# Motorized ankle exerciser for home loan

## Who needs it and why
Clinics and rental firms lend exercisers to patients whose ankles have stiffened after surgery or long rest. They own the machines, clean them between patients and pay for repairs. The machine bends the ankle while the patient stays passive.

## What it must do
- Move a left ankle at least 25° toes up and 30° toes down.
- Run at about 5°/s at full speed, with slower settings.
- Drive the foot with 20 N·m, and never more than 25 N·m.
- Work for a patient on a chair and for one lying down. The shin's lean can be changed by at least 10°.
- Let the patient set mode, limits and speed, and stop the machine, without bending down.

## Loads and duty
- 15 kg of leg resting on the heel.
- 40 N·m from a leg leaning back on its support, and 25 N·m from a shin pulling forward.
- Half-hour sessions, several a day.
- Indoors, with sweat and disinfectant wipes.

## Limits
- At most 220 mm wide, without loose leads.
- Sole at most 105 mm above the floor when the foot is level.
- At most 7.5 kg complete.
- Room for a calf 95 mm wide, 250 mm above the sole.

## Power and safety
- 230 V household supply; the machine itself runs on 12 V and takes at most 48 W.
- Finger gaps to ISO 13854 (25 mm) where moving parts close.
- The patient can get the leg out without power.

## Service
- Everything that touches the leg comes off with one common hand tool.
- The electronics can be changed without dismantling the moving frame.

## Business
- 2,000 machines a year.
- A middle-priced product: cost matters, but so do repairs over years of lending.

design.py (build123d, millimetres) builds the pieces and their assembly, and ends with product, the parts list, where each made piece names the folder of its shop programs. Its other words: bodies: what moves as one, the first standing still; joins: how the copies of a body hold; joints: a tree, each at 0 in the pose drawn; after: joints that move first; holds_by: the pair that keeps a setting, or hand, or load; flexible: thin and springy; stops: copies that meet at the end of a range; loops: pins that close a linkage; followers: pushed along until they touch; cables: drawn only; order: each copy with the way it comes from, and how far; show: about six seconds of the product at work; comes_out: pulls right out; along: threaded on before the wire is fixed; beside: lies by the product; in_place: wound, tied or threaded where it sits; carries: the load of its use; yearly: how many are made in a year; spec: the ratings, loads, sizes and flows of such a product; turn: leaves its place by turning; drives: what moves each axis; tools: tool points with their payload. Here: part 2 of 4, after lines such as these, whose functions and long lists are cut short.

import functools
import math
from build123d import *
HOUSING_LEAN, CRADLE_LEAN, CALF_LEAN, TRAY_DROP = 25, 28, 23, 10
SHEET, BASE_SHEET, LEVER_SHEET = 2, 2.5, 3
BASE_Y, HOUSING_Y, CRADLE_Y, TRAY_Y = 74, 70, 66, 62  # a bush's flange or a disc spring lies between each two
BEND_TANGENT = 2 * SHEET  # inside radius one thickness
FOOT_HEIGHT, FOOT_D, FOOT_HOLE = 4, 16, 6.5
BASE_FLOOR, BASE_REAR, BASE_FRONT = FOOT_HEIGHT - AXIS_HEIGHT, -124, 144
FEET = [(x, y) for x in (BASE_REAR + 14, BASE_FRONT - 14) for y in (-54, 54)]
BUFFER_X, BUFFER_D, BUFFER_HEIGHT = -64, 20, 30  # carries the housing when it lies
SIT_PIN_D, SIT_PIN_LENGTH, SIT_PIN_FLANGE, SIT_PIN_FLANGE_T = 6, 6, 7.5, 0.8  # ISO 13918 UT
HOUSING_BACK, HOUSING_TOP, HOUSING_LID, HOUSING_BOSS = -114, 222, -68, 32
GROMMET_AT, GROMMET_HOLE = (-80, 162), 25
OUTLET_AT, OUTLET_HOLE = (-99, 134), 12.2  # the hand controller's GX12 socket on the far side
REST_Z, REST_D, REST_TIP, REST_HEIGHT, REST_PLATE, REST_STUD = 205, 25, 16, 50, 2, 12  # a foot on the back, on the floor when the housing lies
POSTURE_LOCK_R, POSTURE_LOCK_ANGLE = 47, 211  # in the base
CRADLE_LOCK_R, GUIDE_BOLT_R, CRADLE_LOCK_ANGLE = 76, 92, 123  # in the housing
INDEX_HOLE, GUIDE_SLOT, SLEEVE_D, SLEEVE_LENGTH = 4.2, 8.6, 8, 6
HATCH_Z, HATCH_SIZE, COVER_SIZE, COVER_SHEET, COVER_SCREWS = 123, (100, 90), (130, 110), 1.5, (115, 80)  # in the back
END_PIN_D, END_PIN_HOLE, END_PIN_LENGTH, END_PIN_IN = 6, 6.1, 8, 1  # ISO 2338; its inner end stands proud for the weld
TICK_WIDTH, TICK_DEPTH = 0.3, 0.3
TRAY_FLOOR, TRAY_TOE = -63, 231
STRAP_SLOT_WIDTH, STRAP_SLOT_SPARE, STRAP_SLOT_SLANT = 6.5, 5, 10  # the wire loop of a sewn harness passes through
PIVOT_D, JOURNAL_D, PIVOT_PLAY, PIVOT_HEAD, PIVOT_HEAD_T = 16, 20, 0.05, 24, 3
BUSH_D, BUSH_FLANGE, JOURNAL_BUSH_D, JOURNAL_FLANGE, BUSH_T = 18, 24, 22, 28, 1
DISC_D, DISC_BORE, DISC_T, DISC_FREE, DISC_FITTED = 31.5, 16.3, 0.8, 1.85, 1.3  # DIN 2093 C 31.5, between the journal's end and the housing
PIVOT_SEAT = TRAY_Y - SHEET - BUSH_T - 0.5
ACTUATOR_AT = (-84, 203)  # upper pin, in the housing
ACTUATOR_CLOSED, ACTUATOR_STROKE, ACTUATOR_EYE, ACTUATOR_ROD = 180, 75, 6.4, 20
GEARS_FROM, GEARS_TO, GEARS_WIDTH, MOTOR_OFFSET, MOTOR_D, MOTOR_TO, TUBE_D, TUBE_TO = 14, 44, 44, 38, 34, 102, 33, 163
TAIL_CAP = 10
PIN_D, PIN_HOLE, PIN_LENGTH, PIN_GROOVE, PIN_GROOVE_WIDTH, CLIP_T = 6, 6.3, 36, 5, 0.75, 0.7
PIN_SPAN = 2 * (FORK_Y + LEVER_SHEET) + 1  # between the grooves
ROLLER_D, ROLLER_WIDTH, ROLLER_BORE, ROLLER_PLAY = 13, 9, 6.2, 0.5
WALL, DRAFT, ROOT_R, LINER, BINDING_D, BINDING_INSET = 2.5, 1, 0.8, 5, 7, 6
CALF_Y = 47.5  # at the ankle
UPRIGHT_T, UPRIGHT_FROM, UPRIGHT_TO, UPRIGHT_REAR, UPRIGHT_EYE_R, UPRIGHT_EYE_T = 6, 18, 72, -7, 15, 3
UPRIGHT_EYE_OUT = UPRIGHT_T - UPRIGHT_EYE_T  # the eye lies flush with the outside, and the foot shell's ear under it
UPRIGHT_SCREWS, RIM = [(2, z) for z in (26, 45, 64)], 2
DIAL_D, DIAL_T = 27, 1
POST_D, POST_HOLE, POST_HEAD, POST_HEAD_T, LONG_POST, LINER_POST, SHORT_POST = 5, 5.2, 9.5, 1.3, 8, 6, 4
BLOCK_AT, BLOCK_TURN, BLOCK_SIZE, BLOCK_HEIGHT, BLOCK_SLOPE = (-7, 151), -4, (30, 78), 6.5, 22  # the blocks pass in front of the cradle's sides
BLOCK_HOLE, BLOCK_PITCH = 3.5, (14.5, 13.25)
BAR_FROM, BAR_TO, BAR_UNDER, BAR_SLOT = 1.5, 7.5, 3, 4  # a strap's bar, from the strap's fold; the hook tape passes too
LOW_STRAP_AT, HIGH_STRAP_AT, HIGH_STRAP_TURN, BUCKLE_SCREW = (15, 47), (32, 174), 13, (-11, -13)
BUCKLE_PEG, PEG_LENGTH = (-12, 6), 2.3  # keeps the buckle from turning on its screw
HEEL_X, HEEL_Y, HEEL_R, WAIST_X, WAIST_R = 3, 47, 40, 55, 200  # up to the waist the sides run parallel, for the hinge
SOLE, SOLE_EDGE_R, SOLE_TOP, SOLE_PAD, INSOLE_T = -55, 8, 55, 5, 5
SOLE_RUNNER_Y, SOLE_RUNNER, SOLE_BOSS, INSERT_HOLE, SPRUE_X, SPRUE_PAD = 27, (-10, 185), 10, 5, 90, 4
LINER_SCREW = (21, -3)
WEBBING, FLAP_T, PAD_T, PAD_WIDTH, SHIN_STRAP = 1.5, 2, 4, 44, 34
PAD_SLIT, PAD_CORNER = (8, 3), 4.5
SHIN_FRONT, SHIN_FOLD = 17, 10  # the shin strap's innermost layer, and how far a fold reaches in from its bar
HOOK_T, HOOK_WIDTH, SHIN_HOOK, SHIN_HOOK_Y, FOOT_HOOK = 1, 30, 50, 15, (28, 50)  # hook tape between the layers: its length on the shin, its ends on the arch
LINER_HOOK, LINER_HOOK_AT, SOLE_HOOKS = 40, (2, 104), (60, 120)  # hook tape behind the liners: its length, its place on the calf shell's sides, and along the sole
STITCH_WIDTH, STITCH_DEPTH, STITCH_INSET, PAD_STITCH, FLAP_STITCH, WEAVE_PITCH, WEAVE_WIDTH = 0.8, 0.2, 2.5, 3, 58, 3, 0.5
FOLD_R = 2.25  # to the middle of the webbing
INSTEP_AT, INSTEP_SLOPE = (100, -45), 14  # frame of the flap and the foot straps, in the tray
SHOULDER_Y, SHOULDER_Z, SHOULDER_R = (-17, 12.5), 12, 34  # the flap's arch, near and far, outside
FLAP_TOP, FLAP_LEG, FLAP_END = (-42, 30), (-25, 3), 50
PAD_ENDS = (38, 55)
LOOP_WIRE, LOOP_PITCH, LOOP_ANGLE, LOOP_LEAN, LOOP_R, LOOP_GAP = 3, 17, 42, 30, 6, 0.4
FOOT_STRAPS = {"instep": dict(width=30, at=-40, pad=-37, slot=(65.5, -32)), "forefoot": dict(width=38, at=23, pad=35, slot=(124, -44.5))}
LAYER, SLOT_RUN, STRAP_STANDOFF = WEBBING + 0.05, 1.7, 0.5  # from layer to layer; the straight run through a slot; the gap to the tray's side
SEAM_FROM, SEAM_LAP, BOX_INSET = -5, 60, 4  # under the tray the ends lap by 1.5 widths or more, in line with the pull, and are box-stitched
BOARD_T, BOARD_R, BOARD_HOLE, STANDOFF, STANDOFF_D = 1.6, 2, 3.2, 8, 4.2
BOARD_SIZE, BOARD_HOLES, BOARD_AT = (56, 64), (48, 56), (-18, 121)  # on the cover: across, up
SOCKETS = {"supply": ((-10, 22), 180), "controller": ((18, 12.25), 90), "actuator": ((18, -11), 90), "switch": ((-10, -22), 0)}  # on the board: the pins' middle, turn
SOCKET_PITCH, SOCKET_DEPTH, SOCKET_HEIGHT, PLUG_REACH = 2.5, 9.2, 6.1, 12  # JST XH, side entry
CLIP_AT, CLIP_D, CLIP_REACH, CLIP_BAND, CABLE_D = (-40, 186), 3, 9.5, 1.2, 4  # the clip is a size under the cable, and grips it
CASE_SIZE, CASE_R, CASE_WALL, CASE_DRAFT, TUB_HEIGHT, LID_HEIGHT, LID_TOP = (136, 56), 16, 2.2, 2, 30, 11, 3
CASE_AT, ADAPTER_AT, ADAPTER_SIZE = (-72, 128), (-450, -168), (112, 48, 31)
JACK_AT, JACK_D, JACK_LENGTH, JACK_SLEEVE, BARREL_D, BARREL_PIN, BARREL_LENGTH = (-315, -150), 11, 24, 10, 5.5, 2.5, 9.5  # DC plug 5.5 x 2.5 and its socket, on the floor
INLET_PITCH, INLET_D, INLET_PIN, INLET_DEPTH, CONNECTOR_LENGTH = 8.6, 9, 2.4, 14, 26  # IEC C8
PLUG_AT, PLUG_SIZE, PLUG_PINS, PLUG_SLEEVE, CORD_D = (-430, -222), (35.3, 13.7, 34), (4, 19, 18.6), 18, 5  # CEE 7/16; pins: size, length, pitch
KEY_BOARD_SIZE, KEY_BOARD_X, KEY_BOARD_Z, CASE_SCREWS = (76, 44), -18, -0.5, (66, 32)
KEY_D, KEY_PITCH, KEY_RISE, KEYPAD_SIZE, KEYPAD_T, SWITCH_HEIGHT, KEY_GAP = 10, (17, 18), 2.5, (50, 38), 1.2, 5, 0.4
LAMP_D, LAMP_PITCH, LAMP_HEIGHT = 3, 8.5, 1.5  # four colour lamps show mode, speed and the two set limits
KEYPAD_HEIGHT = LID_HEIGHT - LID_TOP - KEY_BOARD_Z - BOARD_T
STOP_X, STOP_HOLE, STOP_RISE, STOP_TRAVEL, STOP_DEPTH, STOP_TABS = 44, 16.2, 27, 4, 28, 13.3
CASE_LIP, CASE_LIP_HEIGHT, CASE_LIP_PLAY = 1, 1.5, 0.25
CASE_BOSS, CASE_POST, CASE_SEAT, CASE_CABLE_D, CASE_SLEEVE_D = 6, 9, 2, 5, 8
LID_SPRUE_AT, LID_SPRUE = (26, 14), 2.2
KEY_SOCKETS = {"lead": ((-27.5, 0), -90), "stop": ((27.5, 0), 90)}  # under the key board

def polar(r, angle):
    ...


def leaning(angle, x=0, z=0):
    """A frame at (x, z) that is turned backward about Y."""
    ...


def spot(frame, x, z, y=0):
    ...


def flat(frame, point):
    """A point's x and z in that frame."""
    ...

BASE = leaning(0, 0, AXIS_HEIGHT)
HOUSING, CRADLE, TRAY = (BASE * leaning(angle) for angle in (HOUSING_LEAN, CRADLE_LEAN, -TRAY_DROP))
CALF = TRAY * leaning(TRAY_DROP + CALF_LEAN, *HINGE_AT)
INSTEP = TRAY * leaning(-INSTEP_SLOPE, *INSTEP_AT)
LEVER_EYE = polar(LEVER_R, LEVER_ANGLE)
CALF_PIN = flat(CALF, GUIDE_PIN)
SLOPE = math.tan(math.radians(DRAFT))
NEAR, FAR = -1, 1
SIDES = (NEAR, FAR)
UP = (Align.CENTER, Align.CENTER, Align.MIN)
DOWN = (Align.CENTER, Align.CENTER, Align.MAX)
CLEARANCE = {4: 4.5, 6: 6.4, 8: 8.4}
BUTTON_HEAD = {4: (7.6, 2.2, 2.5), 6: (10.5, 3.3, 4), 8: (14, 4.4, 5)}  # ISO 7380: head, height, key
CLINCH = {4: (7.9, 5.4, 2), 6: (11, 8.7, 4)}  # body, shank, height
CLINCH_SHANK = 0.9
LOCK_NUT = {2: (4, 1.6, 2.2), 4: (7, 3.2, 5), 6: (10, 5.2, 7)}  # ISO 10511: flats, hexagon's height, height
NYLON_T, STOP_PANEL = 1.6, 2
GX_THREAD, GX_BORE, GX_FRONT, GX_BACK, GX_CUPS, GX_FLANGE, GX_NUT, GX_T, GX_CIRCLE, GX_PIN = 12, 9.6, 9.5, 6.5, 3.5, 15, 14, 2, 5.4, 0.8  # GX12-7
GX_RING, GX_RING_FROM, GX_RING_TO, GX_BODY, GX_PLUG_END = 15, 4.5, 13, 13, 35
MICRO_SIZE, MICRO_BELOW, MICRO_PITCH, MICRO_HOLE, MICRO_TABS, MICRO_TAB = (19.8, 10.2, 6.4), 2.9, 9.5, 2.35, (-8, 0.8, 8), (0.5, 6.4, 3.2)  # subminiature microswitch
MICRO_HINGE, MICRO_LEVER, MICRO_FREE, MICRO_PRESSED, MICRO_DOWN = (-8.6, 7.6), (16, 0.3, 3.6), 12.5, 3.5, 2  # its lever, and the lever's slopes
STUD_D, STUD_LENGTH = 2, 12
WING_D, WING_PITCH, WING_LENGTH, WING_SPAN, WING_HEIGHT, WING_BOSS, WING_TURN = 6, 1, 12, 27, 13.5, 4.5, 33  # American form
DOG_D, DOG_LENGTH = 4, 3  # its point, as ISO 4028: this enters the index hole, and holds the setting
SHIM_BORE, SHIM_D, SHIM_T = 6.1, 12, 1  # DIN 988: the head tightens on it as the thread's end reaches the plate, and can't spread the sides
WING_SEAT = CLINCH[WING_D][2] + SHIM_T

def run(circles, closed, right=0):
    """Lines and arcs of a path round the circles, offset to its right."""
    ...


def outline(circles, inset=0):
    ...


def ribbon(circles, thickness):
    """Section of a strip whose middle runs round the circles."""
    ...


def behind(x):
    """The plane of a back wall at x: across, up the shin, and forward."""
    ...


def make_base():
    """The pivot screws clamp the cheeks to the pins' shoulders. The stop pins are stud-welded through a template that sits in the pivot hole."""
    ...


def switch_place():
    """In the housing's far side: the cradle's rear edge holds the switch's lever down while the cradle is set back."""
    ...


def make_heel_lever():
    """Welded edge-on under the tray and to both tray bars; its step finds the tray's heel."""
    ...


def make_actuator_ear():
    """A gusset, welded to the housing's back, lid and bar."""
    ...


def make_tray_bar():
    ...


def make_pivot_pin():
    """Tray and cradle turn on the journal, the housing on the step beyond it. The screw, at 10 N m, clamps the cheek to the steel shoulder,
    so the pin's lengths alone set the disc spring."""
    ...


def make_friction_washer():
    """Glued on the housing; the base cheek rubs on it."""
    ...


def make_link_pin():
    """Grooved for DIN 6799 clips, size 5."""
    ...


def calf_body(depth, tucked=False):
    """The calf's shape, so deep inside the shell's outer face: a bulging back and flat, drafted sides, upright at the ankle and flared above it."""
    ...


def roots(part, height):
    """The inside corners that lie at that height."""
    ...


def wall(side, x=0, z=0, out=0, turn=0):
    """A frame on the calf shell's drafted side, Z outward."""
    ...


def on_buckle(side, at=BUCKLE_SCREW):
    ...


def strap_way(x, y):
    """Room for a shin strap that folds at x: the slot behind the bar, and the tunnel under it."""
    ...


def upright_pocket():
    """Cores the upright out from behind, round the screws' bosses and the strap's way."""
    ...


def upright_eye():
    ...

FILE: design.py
@functools.cache
def make_near_upright():
    front = LOW_STRAP_AT[0] + BAR_TO
    with BuildPart() as upright:
        with BuildSketch():
            with Locations(((UPRIGHT_REAR + front) / 2, (UPRIGHT_FROM + UPRIGHT_TO) / 2)):
                RectangleRounded(front - UPRIGHT_REAR, UPRIGHT_TO - UPRIGHT_FROM, 4)
        extrude(amount=UPRIGHT_T, taper=DRAFT)
        fillet(upright.faces().sort_by(Axis.Z)[-1].edges(), 1)
        with BuildSketch(Plane.XY.offset(UPRIGHT_EYE_OUT)):
            add(upright_eye())
        extrude(amount=UPRIGHT_EYE_T)
        fillet(roots(upright, UPRIGHT_EYE_OUT), ROOT_R)
        add([upright_pocket(), strap_way(*LOW_STRAP_AT)], mode=Mode.SUBTRACT)
        with Locations((0, 0, UPRIGHT_EYE_OUT), *UPRIGHT_SCREWS):
            Cone(POST_HOLE / 2, POST_HOLE / 2 + UPRIGHT_T * SLOPE, UPRIGHT_T, align=UP, mode=Mode.SUBTRACT)
    return upright.part


@functools.cache
def make_near_buckle():
    rear = BAR_FROM - BAR_SLOT - WALL
    with BuildPart() as buckle:
        with BuildSketch():
            with Locations(((rear + BAR_TO) / 2, 0)):
                RectangleRounded(BAR_TO - rear, SHIN_STRAP + 10, 2)
        extrude(amount=UPRIGHT_T, taper=DRAFT)
        fillet(buckle.faces().sort_by(Axis.Z)[-1].edges(), 0.8)
        with BuildSketch():
            add(outline([(*BUCKLE_SCREW, 8), (rear + 1, -SHIN_STRAP / 2 - 3, 0), (rear + 1, SHIN_STRAP / 2, 0), (*BUCKLE_PEG, 4)]))
        extrude(amount=WALL)
        fillet(roots(buckle, WALL), ROOT_R)
        with Locations(BUCKLE_PEG):
            Cylinder(POST_D / 2, PEG_LENGTH, align=DOWN)
            chamfer(buckle.edges().group_by(Axis.Z)[0], 0.3)
            Cylinder(POST_D / 4, PEG_LENGTH, align=DOWN, mode=Mode.SUBTRACT)
        add(strap_way(0, 0), mode=Mode.SUBTRACT)
        with Locations(BUCKLE_SCREW):
            Cylinder(POST_HOLE / 2, 4 * WALL, mode=Mode.SUBTRACT)
    return buckle.part


def block_body(inset):
    with BuildPart() as body:
        for height in (-6, BLOCK_HEIGHT - inset):
            spread = (BLOCK_HEIGHT - height) * math.tan(math.radians(BLOCK_SLOPE)) - inset
            with BuildSketch(Plane.XY.offset(height)):
                RectangleRounded(BLOCK_SIZE[0] + 2 * spread, BLOCK_SIZE[1] + 2 * spread, 2.5 + spread)
        loft(ruled=True)
    return body.part


def block_seat():
    """The calf shell's outside, as the near vent block meets it."""
    return calf_body(0).moved(wall(NEAR, *BLOCK_AT, turn=BLOCK_TURN).inverse())


@functools.cache
def make_near_vent_block():
    with BuildPart() as block:
        add(block_body(0))
        fillet(block.faces().sort_by(Axis.Z)[-1].edges(), 1.5)
        add([block_body(2), block_seat()], mode=Mode.SUBTRACT)
        with GridLocations(*BLOCK_PITCH, 2, 5):
            Cylinder(BLOCK_HOLE / 2, 4 * BLOCK_HEIGHT, mode=Mode.SUBTRACT)
    return block.part


def other_hand(piece):
    with BuildPart() as mirrored:
        add(piece)
        mirror(about=Plane.XZ, mode=Mode.REPLACE)
    return mirrored.part


def make_far_upright():
    return other_hand(make_near_upright())


def make_far_buckle():
    return other_hand(make_near_buckle())


def make_far_vent_block():
    return other_hand(make_near_vent_block())


def dial_ticks():
    return [(angle, 2.5 if angle % 30 == 0 else 1.5) for angle in range(0, 360, 15)]


def make_dial():
    with BuildPart() as dial:
        with BuildSketch():
            Circle(DIAL_D / 2)
            Circle(CLEARANCE[4] / 2, mode=Mode.SUBTRACT)
            with PolarLocations(7.5, 8):
                Circle(0.9, mode=Mode.SUBTRACT)
        extrude(amount=DIAL_T)
        with BuildSketch(Plane.XY.offset(DIAL_T)):
            for angle, length in dial_ticks():
                with Locations(polar(DIAL_D / 2 - 1 - length / 2, angle)):
                    Rectangle(length, TICK_WIDTH, rotation=angle)
        extrude(amount=-TICK_DEPTH, mode=Mode.SUBTRACT)
    return dial.part


# Straps: each is the section of its middle line, drawn out to its width. Shin and foot straps are loop-faced; sewn=False gives the plain blank

def band(plane, circles, thickness, width, stitches=(), row=STITCH_WIDTH):
    """The rows of stitches, or the ribs of the weave, draw both faces in."""
    with BuildPart() as strip:
        with BuildSketch(plane):
            add(ribbon(circles, thickness))
        extrude(amount=width / 2, both=True)
        if stitches:
            with BuildSketch(*[plane.offset(at) for at in stitches]):
                add(ribbon(circles, thickness))
                add(ribbon(circles, thickness - 2 * STITCH_DEPTH), mode=Mode.SUBTRACT)
            extrude(amount=row / 2, both=True, mode=Mode.SUBTRACT)
    return strip.part


def hems(width, inset=STITCH_INSET):
    return [side * (width / 2 - inset) for side in SIDES]


def shin_band(bar, sewn):
    """It crosses the shin; each end folds round a bar and hooks onto the strap, so that it comes off for washing."""
    fold, front, layer, corner = FOLD_R + WEBBING / 2, SHIN_FRONT, WEBBING + HOOK_T, 5
    middle = [(front, SHIN_HOOK_Y - SHIN_HOOK / 2, 0), (front - corner, bar - FOLD_R - corner, corner), (fold, bar, -FOLD_R),
              (front + layer - 8, bar + FOLD_R - 8, -8), (front + layer - corner, FOLD_R + corner - bar, -corner), (fold, -bar, FOLD_R),
              (front + 2 * layer - 9, 9 - bar - FOLD_R, 9), (front + 2 * layer, bar - 6, 0)]
    return band(Plane.XY, middle, WEBBING, SHIN_STRAP, hems(SHIN_STRAP) * sewn)


def make_shin_strap(sewn=True):
    return shin_band(CALF_Y + HIGH_STRAP_AT[0] * SLOPE + (BAR_UNDER + UPRIGHT_T) / 2, sewn)


def cuff_arc():
    """In the upper strap's frame: the axis on which the lines of the buckles' bars meet, the radius to their middles, and their lean."""
    bar = leaning(HIGH_STRAP_TURN, *HIGH_STRAP_AT).inverse() * on_buckle(FAR, ((BAR_FROM + BAR_TO) / 2, 0)) * Location((0, 0, (BAR_UNDER + UPRIGHT_T) / 2))
    along = -bar.y_axis.direction
    lean = math.atan2(along.Y, along.Z)
    return Axis((0, 0, bar.position.Z - bar.position.Y / math.tan(lean)), (-1, 0, 0)), bar.position.Y / math.sin(lean), math.degrees(lean)


def on_cuff(y):
    """A frame on the upper strap's middle line, so far along it from the middle of the shin."""
    axis, radius, _ = cuff_arc()
    return Location(axis.position, axis.direction, math.degrees(y / radius)) * Location((0, 0, radius))


def make_upper_shin_strap(sewn=True):
    """Its folds lean with the flared sides, and between them its three layers are cut to an arc."""
    axis, radius, lean = cuff_arc()
    bar = radius * math.radians(lean)
    straight, end = shin_band(bar, sewn), bar - SHIN_FOLD
    with BuildPart() as strap:
        for side in SIDES:
            fold = split(straight, Plane((0, side * end, 0), z_dir=(0, side, 0)), mode=Mode.PRIVATE)
            add(fold.moved(on_cuff(side * end) * Location((0, -side * end, 0))))
        layers = section(straight, Plane.XZ, mode=Mode.PRIVATE).faces().sort_by(Axis.X)
        for layer, start in zip(layers, (SHIN_HOOK_Y - SHIN_HOOK / 2, -end, -end)):
            revolve(layer.moved(on_cuff(start)), axis, math.degrees((end - start) / radius))
    return strap.part


def make_shin_hook_tape():
    """15 cm2 hold about 120 N in shear; an end of the strap pulls with 40."""
    with BuildPart() as tape:
        Box(HOOK_T, SHIN_HOOK, HOOK_WIDTH)
    return tape.part


def shoulder(side, out, way=1):
    """The circle of the instep's arch, so far outside the flap."""
    return SHOULDER_Y[side == FAR], SHOULDER_Z, way * (SHOULDER_R + out)


def on_shoulder(side, out, angle):
    down, aside = polar(SHOULDER_R + out, angle)
    return SHOULDER_Y[side == FAR] + side * aside, SHOULDER_Z + down


STRAP_Y = TRAY_Y + STRAP_STANDOFF + WEBBING / 2  # middle of the first layer outside the tray
LOOP_TOP = on_shoulder(NEAR, PAD_T + WEBBING / 2 + FOLD_R, LOOP_ANGLE)
LOOP_BOTTOM = tuple(top + way for top, way in zip(LOOP_TOP, polar(LOOP_PITCH, 270 - LOOP_LEAN)))


def cross_stitches(out, angles):
    """A row of stitches along the foot, on each shoulder of the arch."""
    with BuildPart() as rows:
        with BuildSketch(Plane.YZ):
            with Locations(*[on_shoulder(side, out + STITCH_WIDTH / 2 - STITCH_DEPTH, angle) for side, angle in zip(SIDES, angles)]):
                Circle(STITCH_WIDTH / 2)
        extrude(amount=PAD_WIDTH, both=True)
    return rows.part


def make_instep_flap(sewn=True):
    """It rises outside the liner's high near wall and ends on the far shoulder."""
    middle = [*arch(-FLAP_T / 2, (FLAP_END, FLAP_END), 5)[:-1], (on_shoulder(NEAR, -FLAP_T / 2, 90)[0], -4, 0)]
    with BuildPart() as flap:
        with BuildSketch(Plane.YZ.offset(FLAP_TOP[0])):
            add(ribbon(middle, FLAP_T))
        extrude(amount=FLAP_TOP[1] - FLAP_TOP[0])
        with BuildSketch(Plane.XZ):  # the leg passes between the straps
            with Locations((FLAP_LEG[0] - 25, SHOULDER_Z - 2), (FLAP_LEG[1] + 25, SHOULDER_Z - 2)):
                Rectangle(50, 50, align=(Align.CENTER, Align.MAX))
        extrude(amount=2 * CALF_Y, mode=Mode.SUBTRACT)
        if sewn:
            add(cross_stitches(0, (FLAP_STITCH, FLAP_END)), mode=Mode.SUBTRACT)
    return flap.part


def arch(out, angles, tail):
    """A middle line over the arch, which leaves it at those angles, near and far, and runs on straight for the tail."""
    ends = []
    for side, angle in zip(SIDES, angles):
        (y, z), (run_y, run_z) = on_shoulder(side, out, angle), polar(tail, angle)
        ends.append((y + side * run_y, z - run_z, 0))
    return [ends[1], shoulder(FAR, out), shoulder(NEAR, out), ends[0]]


def make_strap_pad(sewn=True):
    with BuildPart() as pad:
        add(band(Plane.YZ, arch(PAD_T / 2, PAD_ENDS, 5), PAD_T, PAD_WIDTH, hems(PAD_WIDTH, PAD_STITCH) * sewn))
        corners = [edge for edge in pad.edges().filter_by(GeomType.LINE) if abs(edge.length - PAD_T) < 0.01 and abs(edge.center().X) > PAD_WIDTH / 2 - 0.01]
        fillet(corners, PAD_CORNER)
        with BuildSketch():
            with Locations((PAD_WIDTH / 2 - PAD_T - PAD_SLIT[0] / 2, 0)):
                SlotOverall(*PAD_SLIT)
        extrude(amount=2 * SHOULDER_R, mode=Mode.SUBTRACT)
    return pad.part


def make_liner_hook_tape():
    """Glued into the shells; the liners' looped backs hook onto it."""
    with BuildPart() as tape:
        Box(HOOK_WIDTH, LINER_HOOK, HOOK_T, align=DOWN)
    return tape.part


def make_foot_hook_tape():
    """25 cm2 hold about 200 N in shear; the free end of a foot strap pulls with 50."""
    return band(Plane.YZ, arch(PAD_T + WEBBING + HOOK_T / 2, FOOT_HOOK, 0.5), HOOK_T, HOOK_WIDTH)


def slot_bends(strap, side, layers):
    """In the instep's frame: the centres of the two bends in which so many layers pass a slot, outside the tray and inside."""
    x, z = flat(INSTEP, spot(TRAY, *strap["slot"]))
    level, half = z + (strap["at"] - x) * math.tan(math.radians(INSTEP_SLOPE - STRAP_SLOT_SLANT)), FOLD_R + (layers - 1) * LAYER / 2
    return (side * (STRAP_Y - FOLD_R), level - half), (side * (STRAP_Y - FOLD_R - SLOT_RUN), level + half)


def strap_tail(strap, side, layer, top, end, rows, row=STITCH_WIDTH):
    """One layer outside the tray: from that height of the instep's frame down the side, and under the floor to y = end.
    On the side the webbing turns from the instep's slope to the tray's; that is drawn and cut as a kink."""
    y, low, corner = side * (STRAP_Y + layer * LAYER), TRAY_FLOOR + BEND_TANGENT + 1, BEND_TANGENT + WEBBING / 2 + layer * LAYER
    middle = [(y, low, 0), (y - side * corner, TRAY_FLOOR + BEND_TANGENT, -side * corner), (end, TRAY_FLOOR + BEND_TANGENT - corner, 0)]

    def stripe(at, width):
        edges = [at - width / 2, at + width / 2]
        return [(strap["slot"][0] + x, low) for x in edges] + [flat(TRAY, spot(INSTEP, strap["at"] + x, top)) for x in edges[::-1]]

    with BuildPart() as tail:
        with BuildSketch(Plane.XZ.offset(-y)):
            Polygon(*stripe(0, strap["width"]), align=None)
        extrude(amount=WEBBING / 2, both=True)
        if rows:
            with BuildSketch(*[Plane.XZ.offset(face * WEBBING / 2 - y) for face in SIDES]):
                for at in rows:
                    Polygon(*stripe(at, row), align=None)
            extrude(amount=STITCH_DEPTH, both=True, mode=Mode.SUBTRACT)
        add(band(Plane.YZ.offset(strap["slot"][0]), middle, WEBBING, strap["width"], rows, row))
    return tail.part


def over_foot(strap):
    """A strap's place on the instep, in the tray's frame."""
    return TRAY.inverse() * INSTEP * Location((strap["at"], 0, 0))


def foot_strap(strap, sewn):
    """Sewn to the tray strap under the tray; it comes in through the far slot, crosses the foot, folds through the loop and hooks onto itself."""
    inner, outer, rows = PAD_T + WEBBING / 2, PAD_T + 1.5 * WEBBING + HOOK_T, hems(strap["width"]) * sewn
    outside, inside = slot_bends(strap, FAR, 1)
    top = outside[1] - WEBBING
    middle = [(STRAP_Y, top, 0), (*outside, FOLD_R), (*inside, -FOLD_R), shoulder(FAR, inner), shoulder(NEAR, inner - 0.1), (*LOOP_TOP, -FOLD_R),
              shoulder(NEAR, outer, -1), shoulder(FAR, outer, -1), (*on_shoulder(FAR, outer + 0.4, 60), 0)]
    with BuildPart() as strip:
        add(band(Plane.YZ, middle, WEBBING, strap["width"], rows).moved(over_foot(strap)))
        if sewn:
            add(cross_stitches(outer + WEBBING / 2, [angle - 3 for angle in FOOT_HOOK]).moved(over_foot(strap)), mode=Mode.SUBTRACT)
        add(strap_tail(strap, FAR, 0, top, SEAM_FROM, rows))
    return strip.part


def box_stitch(width, length):
    with BuildSketch() as box:
        Rectangle(width + STITCH_WIDTH, length + STITCH_WIDTH)
        Rectangle(width - STITCH_WIDTH, length - STITCH_WIDTH, mode=Mode.SUBTRACT)
        for side in SIDES:
            Rectangle(math.hypot(width, length) - STITCH_WIDTH, STITCH_WIDTH, rotation=side * math.degrees(math.atan2(length, width)))
    return box.sketch


def tray_strap(strap, sewn):
    """Folded round the loop's lower bar, it passes the near slot doubled. Under the tray one box stitch closes that eye, and a second takes the foot strap:
    each has 250 mm of stitches in shear, good for about 2 kN against a pull of 110 N."""
    count = strap["width"] // WEAVE_PITCH - 1
    ribs = [(k - (count - 1) / 2) * WEAVE_PITCH for k in range(count)] * sewn
    outside, inside = slot_bends(strap, NEAR, 2)
    top, wide = outside[1] - WEBBING, FOLD_R + LAYER
    middle = [(-STRAP_Y - LAYER, top, 0), (*outside, -wide), (*inside, FOLD_R), (*LOOP_BOTTOM, -FOLD_R), (*inside, -wide), (*outside, FOLD_R), (-STRAP_Y, top, 0)]
    with BuildPart() as strip:
        add(band(Plane.YZ, middle, WEBBING, strap["width"], ribs, WEAVE_WIDTH).moved(over_foot(strap)))
        for layer, end in enumerate((SEAM_FROM - 1, SEAM_FROM + SEAM_LAP)):
            add(strap_tail(strap, NEAR, layer, top, end, ribs, WEAVE_WIDTH))
        if sewn:
            with BuildSketch(Plane.XY.offset(TRAY_FLOOR - WEBBING - LAYER)):
                for start, end in ((BEND_TANGENT - TRAY_Y, SEAM_FROM), (SEAM_FROM, SEAM_FROM + SEAM_LAP)):
                    with Locations((strap["slot"][0], (start + end) / 2)):
                        add(box_stitch(strap["width"] - 2 * BOX_INSET, end - start - 2 * BOX_INSET))
            extrude(amount=STITCH_DEPTH, mode=Mode.SUBTRACT)
    return strip.part


def loop_size(strap):
    return strap["width"] + LOOP_WIRE + 4, LOOP_PITCH


def strap_loop(strap):
    length, pitch = loop_size(strap)
    x, y = length / 2 - LOOP_R, pitch / 2 - LOOP_R
    with BuildPart() as loop:
        with BuildLine():
            add(run([(LOOP_GAP / 2, -pitch / 2, 0), (x, -y, LOOP_R), (x, y, LOOP_R), (-x, y, LOOP_R), (-x, -y, LOOP_R), (-LOOP_GAP / 2, -pitch / 2, 0)], False))
        with BuildSketch(Plane((LOOP_GAP / 2, -pitch / 2, 0), z_dir=(1, 0, 0))):
            Circle(LOOP_WIRE / 2)
        sweep()
    return loop.part


def make_instep_strap(sewn=True):
    return foot_strap(FOOT_STRAPS["instep"], sewn)


def make_forefoot_strap(sewn=True):
    return foot_strap(FOOT_STRAPS["forefoot"], sewn)


def make_instep_tray_strap(sewn=True):
    return tray_strap(FOOT_STRAPS["instep"], sewn)


def make_forefoot_tray_strap(sewn=True):
    return tray_strap(FOOT_STRAPS["forefoot"], sewn)


def make_instep_loop():
    return strap_loop(FOOT_STRAPS["instep"])


def make_forefoot_loop():
    return strap_loop(FOOT_STRAPS["forefoot"])


# Hand controller: its origin lies in the middle of the joint between tub and lid

def case_plan(inset):
    with BuildSketch() as plan:
        RectangleRounded(CASE_SIZE[0] - 2 * inset, CASE_SIZE[1] - 2 * inset, CASE_R - inset)
    return plan.sketch


def case_body(height, inset):
    """Half of the case, from the joint up or down to that height, with its sides so far inside the outer face."""
    with BuildPart() as body:
        with BuildSketch():
            add(case_plan(inset))
        extrude(amount=height, taper=CASE_DRAFT)
        fillet(body.faces().sort_by(Axis.Z)[-1 if height > 0 else 0].edges(), 4 - inset)
    return body.part


def case_screws():
    return [(KEY_BOARD_X + x * CASE_SCREWS[0] / 2, y * CASE_SCREWS[1] / 2) for x in SIDES for y in SIDES]


def keys():
    return [(x * KEY_PITCH[0], y * KEY_PITCH[1] / 2) for x in (-1, 0, 1) for y in SIDES]


def lamps():
    return [((k - 1.5) * LAMP_PITCH, 0) for k in range(4)]


def cable_notch():
    with BuildPart() as notch:
        with BuildSketch(Plane.YZ.offset(-CASE_SIZE[0] / 2 - 1)):
            with Locations((0, -CASE_SLEEVE_D / 2)):
                Circle(CASE_SLEEVE_D / 2)
                Rectangle(CASE_SLEEVE_D, CASE_SLEEVE_D, align=(Align.CENTER, Align.MIN))
        extrude(amount=CASE_WALL + 3)
    return notch.part


@functools.cache
def tub_room():
    """The inside of the tub, less the four posts on which the key board lies."""
    with BuildPart() as room:
        add(case_body(CASE_WALL - TUB_HEIGHT, CASE_WALL))
        with BuildSketch():  # rebate for the lid's lip
            add(case_plan(CASE_LIP))
        extrude(amount=-CASE_LIP_HEIGHT - CASE_LIP_PLAY, taper=CASE_DRAFT)
        with BuildSketch(Plane.XY.offset(KEY_BOARD_Z)):
            with Locations(*case_screws()):
                Circle(CASE_POST / 2)
        extrude(amount=-TUB_HEIGHT, taper=-DRAFT, mode=Mode.SUBTRACT)
    return room.part


@functools.cache
def make_controller_tub():
    with BuildPart() as tub:
        add(case_body(-TUB_HEIGHT, 0))
        add([tub_room(), cable_notch()], mode=Mode.SUBTRACT)
        with BuildSketch(Plane.XY.offset(KEY_BOARD_Z - CASE_SEAT)):  # wells for the screws' heads
            with Locations(*case_screws()):
                Circle(3)
        extrude(amount=-TUB_HEIGHT, taper=-DRAFT, mode=Mode.SUBTRACT)
        with Locations(*case_screws()):
            Cylinder(BOARD_HOLE / 2, TUB_HEIGHT, mode=Mode.SUBTRACT)
    return tub.part


@functools.cache
def make_controller_lid():
    ceiling, board_top = LID_HEIGHT - LID_TOP, KEY_BOARD_Z + BOARD_T
    with BuildPart() as lid:
        add(case_body(LID_HEIGHT, 0))
        with BuildSketch():  # the lip that finds the tub
            add(case_plan(CASE_LIP + CASE_LIP_PLAY))
            add(case_plan(CASE_WALL), mode=Mode.SUBTRACT)
        extrude(amount=-CASE_LIP_HEIGHT)
        add(case_body(ceiling, CASE_WALL), mode=Mode.SUBTRACT)
        with Locations((-CASE_SIZE[0] / 2, 0)):  # it stops at the cable's sleeve
            Box(4 * CASE_WALL, CASE_SLEEVE_D, CASE_LIP_HEIGHT, align=DOWN, mode=Mode.SUBTRACT)
        with BuildSketch(Plane.XY.offset(ceiling)):
            with Locations(*case_screws()):
                Circle(CASE_BOSS / 2)
        extrude(amount=board_top - ceiling, taper=DRAFT)
        with Locations((*LID_SPRUE_AT, ceiling)):  # what stays of the sprue
            Cone(LID_SPRUE / 2, LID_SPRUE / 2 + 0.15, ceiling + CASE_LIP_HEIGHT, align=DOWN)
        with BuildSketch(Plane.XY.offset(board_top)):
            with Locations(*case_screws()):
                Circle(1.2)  # for tapping screws 2.9
        extrude(amount=ceiling - board_top, taper=DRAFT / 2 + 0.1, mode=Mode.SUBTRACT)
        with BuildSketch(Plane.XY.offset(ceiling)):
            with Locations((KEY_BOARD_X, 0)), Locations(*keys()):
                Circle(KEY_D / 2 + 0.3)
            with Locations((KEY_BOARD_X, 0)), Locations(*lamps()):
                Circle(LAMP_D / 2 + 0.2)
            with Locations((STOP_X, 0)):
                Circle(STOP_HOLE / 2)
        extrude(amount=LID_TOP, mode=Mode.SUBTRACT)
    return lid.part


@functools.cache
def make_keypad():
    """Six keys on a web, which its rim holds between the board and the lid; each rests over a tactile switch. The silicone is translucent, and four stems lead the lamps' light up."""
    top = KEYPAD_HEIGHT
    with BuildPart() as keypad:
        with BuildSketch():
            RectangleRounded(*KEYPAD_SIZE, 4)
        extrude(amount=top)
        with BuildSketch():
            RectangleRounded(KEYPAD_SIZE[0] - 4, KEYPAD_SIZE[1] - 4, 2)
        extrude(amount=top - KEYPAD_T, mode=Mode.SUBTRACT)
        with Locations(*[(x, y, top) for x, y in keys()]):
            Cylinder(KEY_D / 2, LID_TOP + KEY_RISE, align=UP)
            Cylinder(2.5, top - SWITCH_HEIGHT - KEY_GAP, align=DOWN)
        fillet(keypad.edges().group_by(Axis.Z)[-1], 1.2)
        with Locations(*[(x, y, LAMP_HEIGHT) for x, y in lamps()]):
            Cylinder(LAMP_D / 2, top + LID_TOP - LAMP_HEIGHT, align=UP)
    return keypad.part


def bare_board(size, holes):
    with BuildPart() as board:
        with BuildSketch():
            RectangleRounded(*size, BOARD_R)
            with GridLocations(*holes, 2, 2):
                Circle(BOARD_HOLE / 2, mode=Mode.SUBTRACT)
        extrude(amount=BOARD_T)
    return board.part


def make_key_board():
    return bare_board(KEY_BOARD_SIZE, CASE_SCREWS)


def make_control_board():
    """Fuse, 5 V converter, microcontroller, current-limiting motor driver and shunt, under a conformal coat."""
    return bare_board(BOARD_SIZE, BOARD_HOLES)


# Bought parts

def make_actuator_housing():
    """Gear case with the potentiometer, extruded tube with the end switches, and nose cap. The rod points along +Z from the rear pin."""
    with BuildPart() as housing:
        with BuildSketch(Plane.XY.offset(GEARS_FROM)):
            with Locations((0, MOTOR_OFFSET / 2)):
                RectangleRounded(GEARS_WIDTH, MOTOR_OFFSET + GEARS_WIDTH, 16)
        extrude(amount=GEARS_TO - GEARS_FROM)
        fillet(housing.edges().group_by(Axis.Z)[0] + housing.edges().group_by(Axis.Z)[-1], 2.5)
        with BuildSketch(Plane.XY.offset(GEARS_FROM + 16)):  # the cover's gasket
            with Locations((0, MOTOR_OFFSET / 2)):
                RectangleRounded(GEARS_WIDTH + 2, MOTOR_OFFSET + GEARS_WIDTH + 2, 17)
                RectangleRounded(GEARS_WIDTH - 1, MOTOR_OFFSET + GEARS_WIDTH - 1, 15.5, mode=Mode.SUBTRACT)
        extrude(amount=1, mode=Mode.SUBTRACT)
        with Locations((0, MOTOR_OFFSET + 2, GEARS_FROM)), GridLocations(24, 16, 2, 2):  # the cover's screws
            Cylinder(2.7, 2, align=DOWN)
        with BuildSketch(Plane.XZ):  # rear eye
            add(outline([(0, 0, ACTUATOR_ROD / 2), (ACTUATOR_ROD / 2, GEARS_FROM, 0), (-ACTUATOR_ROD / 2, GEARS_FROM, 0)]))
            Circle(ACTUATOR_EYE / 2, mode=Mode.SUBTRACT)
        extrude(amount=ACTUATOR_ROD / 2, both=True)
        for start, end, more in ((GEARS_TO, TUBE_TO, 0), (TUBE_TO - 8, TUBE_TO, 1)):
            with BuildSketch(Plane.XY.offset(start)):
                add(outline([(0, 0, TUBE_D / 2), (-7, -17, 4), (7, -17, 4)], -more))
            extrude(amount=end - start)
        with Locations((0, 0, GEARS_TO)):
            Cylinder(ACTUATOR_ROD / 2 + 0.15, ACTUATOR_CLOSED, align=UP, mode=Mode.SUBTRACT)
    return housing.part

def make_actuator_motor():
    """The lead leaves its tail cap."""
    with BuildPart() as motor:
        with Locations((0, MOTOR_OFFSET, GEARS_TO)):
            Cylinder(MOTOR_D / 2, MOTOR_TO - GEARS_TO, align=UP)
            fillet(motor.edges().group_by(Axis.Z)[-1], 2)
            Cylinder(MOTOR_D / 2 - 3, MOTOR_TO - GEARS_TO + TAIL_CAP, align=UP)
            fillet(motor.edges().group_by(Axis.Z)[-1], 2)
    return motor.part


def make_actuator_rod():
    with BuildPart() as rod:
        with Locations((0, 0, GEARS_TO + 2)):
            Cylinder(ACTUATOR_ROD / 2, ACTUATOR_CLOSED + ACTUATOR_ROD / 2 - GEARS_TO - 2, align=UP)
        chamfer(rod.edges().group_by(Axis.Z)[-1], 2)
        with Locations(Location((0, 0, ACTUATOR_CLOSED), (90, 0, 0))):
            Cylinder(ACTUATOR_EYE / 2, 2 * ACTUATOR_ROD, mode=Mode.SUBTRACT)
    return rod.part


def make_button_screw(d, length):
    head, height, key = BUTTON_HEAD[d]
    with BuildPart() as screw:
        with BuildSketch(Plane.XZ):
            with BuildLine():
                Polyline((0.7 * key, height), (0, height), (0, -length), (0.4 * d, -length), (d / 2, 0.1 * d - length), (d / 2, 0), (head / 2, 0), (head / 2, 0.15 * height))
                RadiusArc((head / 2, 0.15 * height), (0.7 * key, height), -0.6 * head)
            make_face()
        revolve(axis=Axis.Z)
        with BuildSketch(Plane.XY.offset(height)):
            RegularPolygon(key / 2, 6, major_radius=False)
        extrude(amount=-0.65 * height, mode=Mode.SUBTRACT)
    return screw.part


def make_pan_screw(d, length, point=0.35):
    with BuildPart() as screw:
        Cylinder(2.8, 2.4, align=UP)
        fillet(screw.edges().group_by(Axis.Z)[-1], 1.2)
        Cylinder(d / 2, length, align=DOWN)
        chamfer(screw.edges().group_by(Axis.Z)[0], point)
        with Locations((0, 0, 2.4)), PolarLocations(0, 2, 0, 180):
            Box(3, 0.7, 3, mode=Mode.SUBTRACT)
    return screw.part


def make_wing_screw():
    lobe = 0.14 * WING_SPAN
    with BuildPart() as screw:
        Cone(5.5, 4.5, WING_BOSS, align=UP)
        for side in SIDES:
            with BuildSketch(Plane.XZ):
                add(outline([(side * (WING_SPAN / 2 - lobe), WING_HEIGHT - lobe, lobe), (side * 2, 2.5, 2)]))
            extrude(amount=1.2, both=True)
        Cylinder(WING_D / 2, WING_LENGTH - DOG_LENGTH, align=DOWN)
        chamfer(screw.edges().group_by(Axis.Z)[0], 0.3)
        Cylinder(DOG_D / 2, WING_LENGTH, align=DOWN)
        chamfer(screw.edges().group_by(Axis.Z)[0], 0.5)
    return screw.part


def make_ring(bore, outside, height):
    with BuildPart() as ring:
        Cylinder(outside / 2, height, align=UP)
        Cylinder(bore / 2, height, align=UP, mode=Mode.SUBTRACT)
    return ring.part


def make_end_pin():
    with BuildPart() as pin:
        Cylinder(END_PIN_D / 2, END_PIN_LENGTH, align=UP)
        chamfer(pin.edges().filter_by(GeomType.CIRCLE), 0.6)
    return pin.part


def make_posture_stop_pin():
    """Capacitor-discharge weld pin, which leaves no mark on the cheek's outside."""
    with BuildPart() as pin:
        Cylinder(SIT_PIN_FLANGE / 2, SIT_PIN_FLANGE_T, align=UP)
        Cylinder(SIT_PIN_D / 2, SIT_PIN_LENGTH, align=UP)
        chamfer(pin.edges().group_by(Axis.Z)[-1], 0.5)
    return pin.part


def make_switch_stud():
    """Self-clinching; its head lies flush in the sheet at z = 0."""
    with BuildPart() as stud:
        Cylinder(STUD_D / 2, STUD_LENGTH, align=UP)
        chamfer(stud.edges().group_by(Axis.Z)[-1], 0.25)
    return stud.part


def make_disc_spring():
    """At its free height; the journal's end presses it down to the fitted one. It goes in greased."""
    with BuildPart() as disc:
        with BuildSketch(Plane.XZ):
            Polygon((DISC_D / 2, 0), (DISC_D / 2, DISC_T), (DISC_BORE / 2, DISC_FREE), (DISC_BORE / 2, DISC_FREE - DISC_T), align=None)
        revolve(axis=Axis.Z)
    return disc.part


def make_insert():
    with BuildPart() as insert:
        Cylinder(INSERT_HOLE / 2, 6, align=DOWN)
        Cylinder(2, 6, align=DOWN, mode=Mode.SUBTRACT)
    return insert.part


def make_flanged(bore, shank, length, flange, height):
    """A bush, clinch nut or binding post: its flange stands on z = 0, its shank goes down."""
    with BuildPart() as part:
        Cylinder(flange / 2, height, align=UP)
        Cylinder(shank / 2, length, align=DOWN)
        Cylinder(bore / 2, 4 * (length + height), mode=Mode.SUBTRACT)
    return part.part


def make_lock_nut(d):
    flats, hexagon, height = LOCK_NUT[d]
    with BuildPart() as nut:
        with BuildSketch():
            RegularPolygon(flats / 2, 6, major_radius=False)
        extrude(amount=hexagon)
        Cylinder(0.47 * flats, height, align=UP)
        chamfer(nut.edges().group_by(Axis.Z)[-1], 0.1 * d)
        Cylinder(d / 2, height, align=UP, mode=Mode.SUBTRACT)
    return nut.part


def make_e_clip():
    with BuildPart() as clip:
        with BuildSketch():
            Circle(5.5)
            Circle(PIN_GROOVE / 2, mode=Mode.SUBTRACT)
            Rectangle(6, 4.1, align=(Align.MIN, Align.CENTER), mode=Mode.SUBTRACT)
        extrude(amount=CLIP_T)
    return clip.part


def make_push_foot(d, height):
    """It stands under z = 0; its barbed stem passes through the base's floor."""
    with BuildPart() as foot:
        Cone(0.42 * d, d / 2, height, align=DOWN)
        fillet(foot.edges().group_by(Axis.Z)[0], 1)
        Cylinder(FOOT_HOLE / 2, BASE_SHEET, align=UP)
        with Locations((0, 0, BASE_SHEET)):
            Cone(FOOT_HOLE / 2 + 1.2, 2.2, 3.5 if d == FOOT_D else 2.5, align=UP)
    return foot.part


def make_rest_foot():
    with BuildPart() as foot:
        with Locations((0, 0, -REST_PLATE)):
            Cone(REST_TIP / 2, REST_D / 2, REST_HEIGHT - REST_PLATE, align=DOWN)
        fillet(foot.edges().group_by(Axis.Z)[0], 3)
    return foot.part


def make_rest_stud():
    """The steel plate and M6 stud that are bonded to the rest foot."""
    with BuildPart() as stud:
        Cylinder(REST_D / 2, REST_PLATE, align=DOWN)
        Cylinder(3, REST_STUD, align=UP)
        chamfer(stud.edges().group_by(Axis.Z)[-1], 0.5)
    return stud.part


def make_grommet():
    """A blind grommet, pierced for the cable."""
    with BuildPart() as grommet:
        with Locations((0, 0, 1), (0, 0, -SHEET - 1)):
            Cylinder(GROMMET_HOLE / 2 + 3, 2)
        fillet(grommet.edges(), 0.8)
        Cylinder(GROMMET_HOLE / 2, SHEET, align=DOWN)
        Cylinder(GROMMET_HOLE / 2 - 3, 6, align=DOWN, mode=Mode.SUBTRACT)
        with Locations((0, 0, 0.8)):
            Cylinder(GROMMET_HOLE / 2 - 3, 6, align=UP, mode=Mode.SUBTRACT)
        Cylinder(CABLE_D / 2 + 0.3, 10, mode=Mode.SUBTRACT)
    return grommet.part


def gx_pins(d):
    with BuildSketch() as pins:
        Circle(d / 2)
        with PolarLocations(GX_CIRCLE / 2, 6):
            Circle(d / 2)
    return pins.sketch


def make_lead_socket():
    """GX12-7, with its insert and pins; the panel's back lies on the flange, at z = 0."""
    with BuildPart() as socket:
        with Locations((0, 0, -GX_BACK)):
            Cylinder(GX_THREAD / 2, GX_BACK + GX_FRONT, align=UP)
        chamfer(socket.edges().group_by(Axis.Z)[-1], 0.4)
        Cylinder(GX_FLANGE / 2, GX_T, align=DOWN)
        with Locations((0, 0, 1)):
            Cylinder(GX_BORE / 2, GX_FRONT, align=UP, mode=Mode.SUBTRACT)
            with Locations((0, GX_BORE / 2)):  # for the plug's key
                Box(2.2, 1.2, GX_FRONT, align=UP, mode=Mode.SUBTRACT)
        with BuildSketch(Plane.XY.offset(-GX_BACK - GX_CUPS)):
            add(gx_pins(GX_PIN))
        extrude(amount=GX_CUPS + GX_BACK + GX_FRONT - 2)
    return socket.part


def make_lead_socket_nut():
    with BuildPart() as nut:
        with BuildSketch():
            RegularPolygon(GX_NUT / 2, 6, major_radius=False)
            Circle(GX_THREAD / 2, mode=Mode.SUBTRACT)
        extrude(amount=GX_T)
    return nut.part


def make_lead_plug():
    """GX12-7, plugged in, with its screwed ring and its cable clamp."""
    neck = CASE_CABLE_D / 2 + 2
    with BuildPart() as plug:
        with BuildSketch(Plane.XY.offset(GX_RING_FROM)):
            Circle(GX_RING / 2)
            with PolarLocations(GX_RING / 2, 18):
                Circle(0.4, mode=Mode.SUBTRACT)
        extrude(amount=GX_RING_TO - GX_RING_FROM)
        Cylinder(GX_THREAD / 2, GX_FRONT, align=UP, mode=Mode.SUBTRACT)
        with BuildSketch(Plane.XZ):
            Polygon((0, 1.2), (GX_BORE / 2 - 0.15, 1.2), (GX_BORE / 2 - 0.15, GX_RING_TO), (GX_BODY / 2, GX_RING_TO), (GX_BODY / 2, GX_PLUG_END - 11),
                    (neck, GX_PLUG_END - 8), (neck, GX_PLUG_END), (0, GX_PLUG_END), align=None)
        revolve(axis=Axis.Z)
        with Locations((0, GX_BORE / 2 - 0.2, 1.2)):  # key
            Box(1.8, 0.9, GX_FRONT - 1.2, align=UP)
        with Locations((0, 0, GX_PLUG_END - 3.5)):
            Box(GX_BODY, 5, 5)
        with BuildSketch():
            add(gx_pins(GX_PIN + 0.1))
        extrude(amount=GX_FRONT, mode=Mode.SUBTRACT)
    return plug.part


def make_cradle_switch():
    """It lies on z = 0, with its origin between the two holes and its lever toward +Y."""
    middle = MICRO_SIZE[2] / 2
    with BuildPart() as switch:
        with BuildSketch():
            with Locations((0, MICRO_SIZE[1] / 2 - MICRO_BELOW)):
                RectangleRounded(*MICRO_SIZE[:2], 0.4)
            with GridLocations(MICRO_PITCH, 0, 2, 1):
                Circle(MICRO_HOLE / 2, mode=Mode.SUBTRACT)
        extrude(amount=MICRO_SIZE[2])
        with Locations((*MICRO_HINGE, middle)):
            Cylinder(0.65, MICRO_LEVER[2] + 0.2, mode=Mode.SUBTRACT)
        with Locations(*[(x, -MICRO_BELOW - MICRO_TAB[1] / 2, middle) for x in MICRO_TABS]):
            Box(*MICRO_TAB)
    return switch.part


def make_cradle_switch_lever():
    with BuildPart() as lever:
        Cylinder(0.6, MICRO_LEVER[2])
        Box(*MICRO_LEVER, align=(Align.MIN, Align.CENTER, Align.CENTER))
    return lever.part


def make_cable_sleeve():
    """Bend relief and grip, moulded on the bought lead; its groove sits in the tub's notch."""
    with BuildPart() as sleeve:
        Cone(CASE_SLEEVE_D / 2 + 1.5, CASE_CABLE_D / 2 + 0.8, 16, align=UP)
        Cylinder(CASE_SLEEVE_D / 2, CASE_WALL + 0.6, align=DOWN)
        with Locations((0, 0, -CASE_WALL - 0.6)):
            Cylinder(CASE_SLEEVE_D / 2 + 1.5, 2, align=DOWN)
        Cylinder(CASE_CABLE_D / 2, 40, mode=Mode.SUBTRACT)
    return sleeve.part


def make_p_clip():
    r = CLIP_D / 2 + CLIP_BAND / 2
    with BuildPart() as clip:
        with BuildSketch(Plane.XZ):
            add(ribbon([(CLIP_REACH + 5, CLIP_BAND / 2, 0), (0, r + CLIP_BAND / 2, -r), (3.9, 1.5 * CLIP_BAND + 1.6, 1.55), (CLIP_REACH + 5, 1.5 * CLIP_BAND + 0.05, 0)], CLIP_BAND))
        extrude(amount=5, both=True)
        with Locations((CLIP_REACH, 0)):
            Cylinder(2.2, 10, mode=Mode.SUBTRACT)
    return clip.part


def make_socket(poles):
    """JST XH side-entry header with its keyed plug in it; the wires leave toward -Y."""
    length, front = (poles - 1) * SOCKET_PITCH + 4.9, (Align.CENTER, Align.MIN, Align.MIN)
    with BuildPart() as socket:
        with Locations((0, -SOCKET_DEPTH, 0)):
            Box(length, SOCKET_DEPTH + 2.3, SOCKET_HEIGHT, align=front)
        with Locations((0, -2.2, 4)):
            Box(length - 2.4, 5, 3, align=front, mode=Mode.SUBTRACT)
        with Locations((0, -PLUG_REACH, 1)):
            Box(length - 1.6, 4, SOCKET_HEIGHT - 2, align=front)
        with Locations((0, -SOCKET_DEPTH, SOCKET_HEIGHT)), GridLocations(length - 4.4, 0, 2, 1):
            Box(1, 7, 1.6, mode=Mode.SUBTRACT)  # keys
        with Locations((0, -PLUG_REACH, SOCKET_HEIGHT / 2)), GridLocations(SOCKET_PITCH, 0, poles, 1):
            Box(1.8, 1, 2.4, mode=Mode.SUBTRACT)
    return socket.part


def make_stop_body():
    with BuildPart() as body:
        Cylinder(10, 5, align=UP)
        fillet(body.edges().group_by(Axis.Z)[-1], 1.2)
        Cylinder(8, 9.5, align=DOWN)
        with Locations((0, 0, 5)):
            Cylinder(6.7, 2 * STOP_TRAVEL + 2, mode=Mode.SUBTRACT)
    return body.part


def make_stop_head():
    with BuildPart() as head:
        with Locations((0, 0, STOP_RISE)):
            Cylinder(15, 14, align=DOWN)
        fillet(head.edges().group_by(Axis.Z)[-1], 7)
        fillet(head.edges().group_by(Axis.Z)[0], 1.5)
        with Locations((0, 0, 4.2)):
            Cylinder(6.55, 12, align=UP)
    return head.part


def make_stop_nut():
    with BuildPart() as nut:
        with BuildSketch(Plane.XY.offset(-STOP_PANEL)):
            Circle(10)
            with PolarLocations(10, 12):
                Circle(1, mode=Mode.SUBTRACT)
            Circle(8, mode=Mode.SUBTRACT)
        extrude(amount=-4)
    return nut.part


def make_stop_contacts():
    with BuildPart() as contacts:
        with Locations((0, 0, -9.5)):
            Box(20, 20, 6, align=DOWN)
            fillet(contacts.edges().filter_by(Axis.Z), 2)
            Box(17.3, 17.8, STOP_DEPTH - 9.5, align=DOWN)
        with Locations((0, 0, -STOP_DEPTH)), GridLocations(0, STOP_TABS, 1, 2):
            Box(2.8, 0.5, 6, align=DOWN)
    return contacts.part


def make_adapter():
    with BuildPart() as adapter:
        Box(*ADAPTER_SIZE, align=UP)
        fillet(adapter.edges(), 4)
        with Locations(Location((ADAPTER_SIZE[0] / 2, 0, ADAPTER_SIZE[2] / 2), (0, 90, 0))):
            Cone(5, 3, 14, align=UP)  # the lead's bend relief
        with BuildSketch(Plane.YZ.offset(-ADAPTER_SIZE[0] / 2)):  # IEC C8 inlet
            with Locations((0, ADAPTER_SIZE[2] / 2)), GridLocations(INLET_PITCH, 0, 2, 1):
                Circle(INLET_D / 2)
                Circle(INLET_PIN / 2, mode=Mode.SUBTRACT)
        extrude(amount=INLET_DEPTH, mode=Mode.SUBTRACT)
    return adapter.part


def jack_grip():
    with BuildPart() as grip:
        Cylinder(JACK_D / 2, JACK_LENGTH, align=UP)
        fillet(grip.edges().filter_by(GeomType.CIRCLE), 1)
        with Locations((0, 0, JACK_LENGTH)):
            Cone(JACK_D / 2 - 1.5, CABLE_D / 2 + 0.6, JACK_SLEEVE, align=UP)
    return grip.part


def make_supply_socket():
    """Moulded on the machine's own lead, so that the adapter comes off."""
    with BuildPart() as socket:
        add(jack_grip())
        with BuildSketch():
            Circle(BARREL_D / 2)
            Circle(BARREL_PIN / 2, mode=Mode.SUBTRACT)
        extrude(amount=BARREL_LENGTH + 0.5, mode=Mode.SUBTRACT)
    return socket.part


def make_supply_plug():
    with BuildPart() as plug:
        add(jack_grip())
        with BuildSketch():
            Circle(BARREL_D / 2)
            Circle(BARREL_PIN / 2, mode=Mode.SUBTRACT)
        extrude(amount=-BARREL_LENGTH)
    return plug.part


def make_cord_connector():
    """IEC C7; its sockets grip the inlet's pins."""
    with BuildPart() as connector:
        with BuildSketch():
            SlotCenterToCenter(INLET_PITCH, INLET_D + 3)
        extrude(amount=CONNECTOR_LENGTH, taper=4)
        with GridLocations(INLET_PITCH, 0, 2, 1):
            Cylinder(INLET_D / 2 - 0.1, INLET_DEPTH - 0.5, align=DOWN)
            Cylinder(INLET_PIN / 2, INLET_DEPTH, align=DOWN, mode=Mode.SUBTRACT)
    return connector.part


def make_mains_plug():
    (width, height, length), (pin, reach, pitch) = PLUG_SIZE, PLUG_PINS
    with BuildPart() as plug:
        for z, scale_x, scale_y in ((0, 1, 1), (0.55 * length, 1, 1), (length, 0.5, 0.7)):
            with BuildSketch(Plane.XY.offset(z)):
                x, y = scale_x * width / 2, scale_y * height / 2
                Polygon((-x, 0), (-0.74 * x, -y), (0.74 * x, -y), (x, 0), (0.74 * x, y), (-0.74 * x, y), align=None)
        loft(ruled=True)
        with Locations((0, 0, length)):
            Cone(CORD_D / 2 + 2, CORD_D / 2 + 1, PLUG_SLEEVE, align=UP)
        with GridLocations(pitch, 0, 2, 1):
            Cylinder(pin / 2, reach, align=DOWN)
        fillet(plug.edges().group_by(Axis.Z)[0], 0.35 * pin)
    return plug.part


# Places

def facing(frame, at, y, way, turn=0):
    """On a plate of that frame: at (x, z), with Z along +Y or -Y."""
    return frame * Location((at[0], y, at[1]), (-90 * way, 0, -way * turn))


def pair(frame, at, y, outward=1, turn=0):
    """The same place on the near and on the far side, with Z outward or inward."""
    return [facing(frame, at, side * y, side * outward, turn) for side in SIDES]


def upright_plate(frame, y):
    """For a flat piece that is drawn in XY and stands in XZ, with its back at y."""
    return frame * Location((0, y, 0), (90, 0, 0))


def pin_set(frame, at):
    """Places of a link pin and of its two clips."""
    return facing(frame, at, 0, FAR), pair(frame, at, PIN_SPAN / 2 + (PIN_GROOVE_WIDTH - CLIP_T) / 2)


OVER = Rotation(180, 0, 0)
POSTURE_LOCK, CRADLE_LOCK, GUIDE_BOLT = polar(POSTURE_LOCK_R, POSTURE_LOCK_ANGLE), polar(CRADLE_LOCK_R, CRADLE_LOCK_ANGLE), polar(GUIDE_BOLT_R, CRADLE_LOCK_ANGLE)
BACK_WALL = HOUSING * behind(HOUSING_BACK + SHEET).location
COVER = BACK_WALL * Location((0, 0, -SHEET - COVER_SHEET))
BOARD = COVER * Location((*BOARD_AT, STANDOFF))
CLIP = BACK_WALL * Location(CLIP_AT, 180)
REST = BACK_WALL * Location((0, REST_Z, -SHEET))
OUTLET = facing(HOUSING, OUTLET_AT, HOUSING_Y - SHEET, FAR)
SWITCH = upright_plate(HOUSING, HOUSING_Y - SHEET) * switch_place()
SWITCH_LEVER = SWITCH * Location((*MICRO_HINGE, MICRO_SIZE[2] / 2), MICRO_PRESSED)
WING_PLACES = (pair(BASE, POSTURE_LOCK, BASE_Y + WING_SEAT, turn=WING_TURN)
               + pair(HOUSING, CRADLE_LOCK, HOUSING_Y + WING_SEAT, turn=WING_TURN - HOUSING_LEAN))
SHIN_STRAPS = [CALF * leaning(turn, *at) for at, turn in ((LOW_STRAP_AT, 0), (HIGH_STRAP_AT, HIGH_STRAP_TURN))]
SHIN_HOOKS = [SHIN_STRAPS[0] * Location((0, SHIN_HOOK_Y)), SHIN_STRAPS[1] * on_cuff(SHIN_HOOK_Y)]
UPRIGHT_HOLES = [wall(side, *at) for side in SIDES for at in UPRIGHT_SCREWS]
LINER_SCREW_Y = HEEL_Y + (LINER_SCREW[1] - SOLE) * SLOPE
LINER_SCREWS = [place * Rotation(-side * DRAFT, 0, 0) for side, place in zip(SIDES, pair(TRAY, LINER_SCREW, LINER_SCREW_Y))]
LINER_HOOKS = [CALF * wall(side, *LINER_HOOK_AT, -WALL) for side in SIDES] + [TRAY * Location((x, 0, SOLE + WALL)) * OVER for x in SOLE_HOOKS]
CASE = Location((*CASE_AT, TUB_HEIGHT))
STOP = CASE * Location((STOP_X, 0, LID_HEIGHT))
KEY_BOARD = CASE * Location((KEY_BOARD_X, 0, KEY_BOARD_Z))
SLEEVE = CASE * Location((-CASE_SIZE[0] / 2, 0, -CASE_SLEEVE_D / 2), (0, -90, 0))
ADAPTER = Location(ADAPTER_AT)
JACK = Location((*JACK_AT, JACK_D / 2), (0, 90, 0))
INLET, MAINS_PLUG = (Plane(at, x_dir=(0, 1, 0), z_dir=(-1, 0, 0)).location
                     for at in ((ADAPTER_AT[0] - ADAPTER_SIZE[0] / 2, ADAPTER_AT[1], ADAPTER_SIZE[2] / 2), (*PLUG_AT, PLUG_SIZE[1] / 2)))


def up(height):
    return Location((0, 0, height))


def in_instep(strap, key="at"):
    return INSTEP * Location((FOOT_STRAPS[strap][key], 0, 0))


def loop_place(strap):
    return in_instep(strap) * Location((0, *[(a + b) / 2 for a, b in zip(LOOP_TOP, LOOP_BOTTOM)]), (-90 - LOOP_LEAN, 0, 0))


def socket_place(name):
    if name in SOCKETS:
        return BOARD * up(BOARD_T) * Location(*SOCKETS[name])
    return KEY_BOARD * OVER * Location(*KEY_SOCKETS[name])


if __name__ == "__main__":
    lever, ear, pivot, pin, e_clip = make_heel_lever(), make_actuator_ear(), make_pivot_pin(), make_link_pin(), make_e_clip()
    bush, journal_bush = make_flanged(PIVOT_D, BUSH_D, SHEET, BUSH_FLANGE, BUSH_T), make_flanged(JOURNAL_D, JOURNAL_BUSH_D, SHEET, JOURNAL_FLANGE, BUSH_T)
    friction, disc, washer, roller = make_friction_washer(), make_disc_spring(), make_ring(6.4, 12, NYLON_T), make_ring(ROLLER_BORE, ROLLER_D, ROLLER_WIDTH)
    end_pin, sit_pin, stud, stud_nut = make_end_pin(), make_posture_stop_pin(), make_switch_stud(), make_lock_nut(STUD_D)
    nut_4, nut_6 = (make_flanged(d, shank, CLINCH_SHANK, body, height) for d, (body, shank, height) in CLINCH.items())
    tray_bar, sleeve, shim = make_tray_bar(), make_ring(6.2, SLEEVE_D, SLEEVE_LENGTH), make_ring(SHIM_BORE, SHIM_D, SHIM_T)
    long_post, liner_post, short_post = (make_flanged(4, POST_D, length, POST_HEAD, POST_HEAD_T) for length in (LONG_POST, LINER_POST, SHORT_POST))
    screw_4x6, screw_4x8, screw_6, screw_8 = make_button_screw(4, 6), make_button_screw(4, 8), make_button_screw(6, 16), make_button_screw(8, 12)
    wing, foot, lock_nut, standoff, insert = make_wing_screw(), make_push_foot(FOOT_D, FOOT_HEIGHT), make_lock_nut(6), make_ring(3, STANDOFF_D, STANDOFF), make_insert()
    dial, pad, shin_tape, foot_tape, liner_tape = make_dial(), make_strap_pad(), make_shin_hook_tape(), make_foot_hook_tape(), make_liner_hook_tape()
    board_screw, case_screw, socket_2, socket_7 = make_pan_screw(3, 6), make_pan_screw(2.9, 9.5, 1.1), make_socket(2), make_socket(7)
    pins = [pin_set(HOUSING, ACTUATOR_AT), pin_set(TRAY, LEVER_EYE), pin_set(CALF, CALF_PIN)]
    assembly = Compound(children=[
        BASE * make_base(),  # Base-1
        *[BASE * Location((x, y, BASE_FLOOR)) * foot for x, y in FEET],  # Rubber foot
        BASE * Location((BUFFER_X, 0, BASE_FLOOR + BASE_SHEET)) * OVER * make_push_foot(BUFFER_D, BUFFER_HEIGHT),  # Buffer-1
        *[place * pivot for place in pair(BASE, (0, 0), PIVOT_SEAT)],  # Pivot pin
        *[place * disc for place in pair(BASE, (0, 0), HOUSING_Y - SHEET, -1)],  # Disc spring
        *[place * screw_8 for place in pair(BASE, (0, 0), BASE_Y)],  # Pivot screw
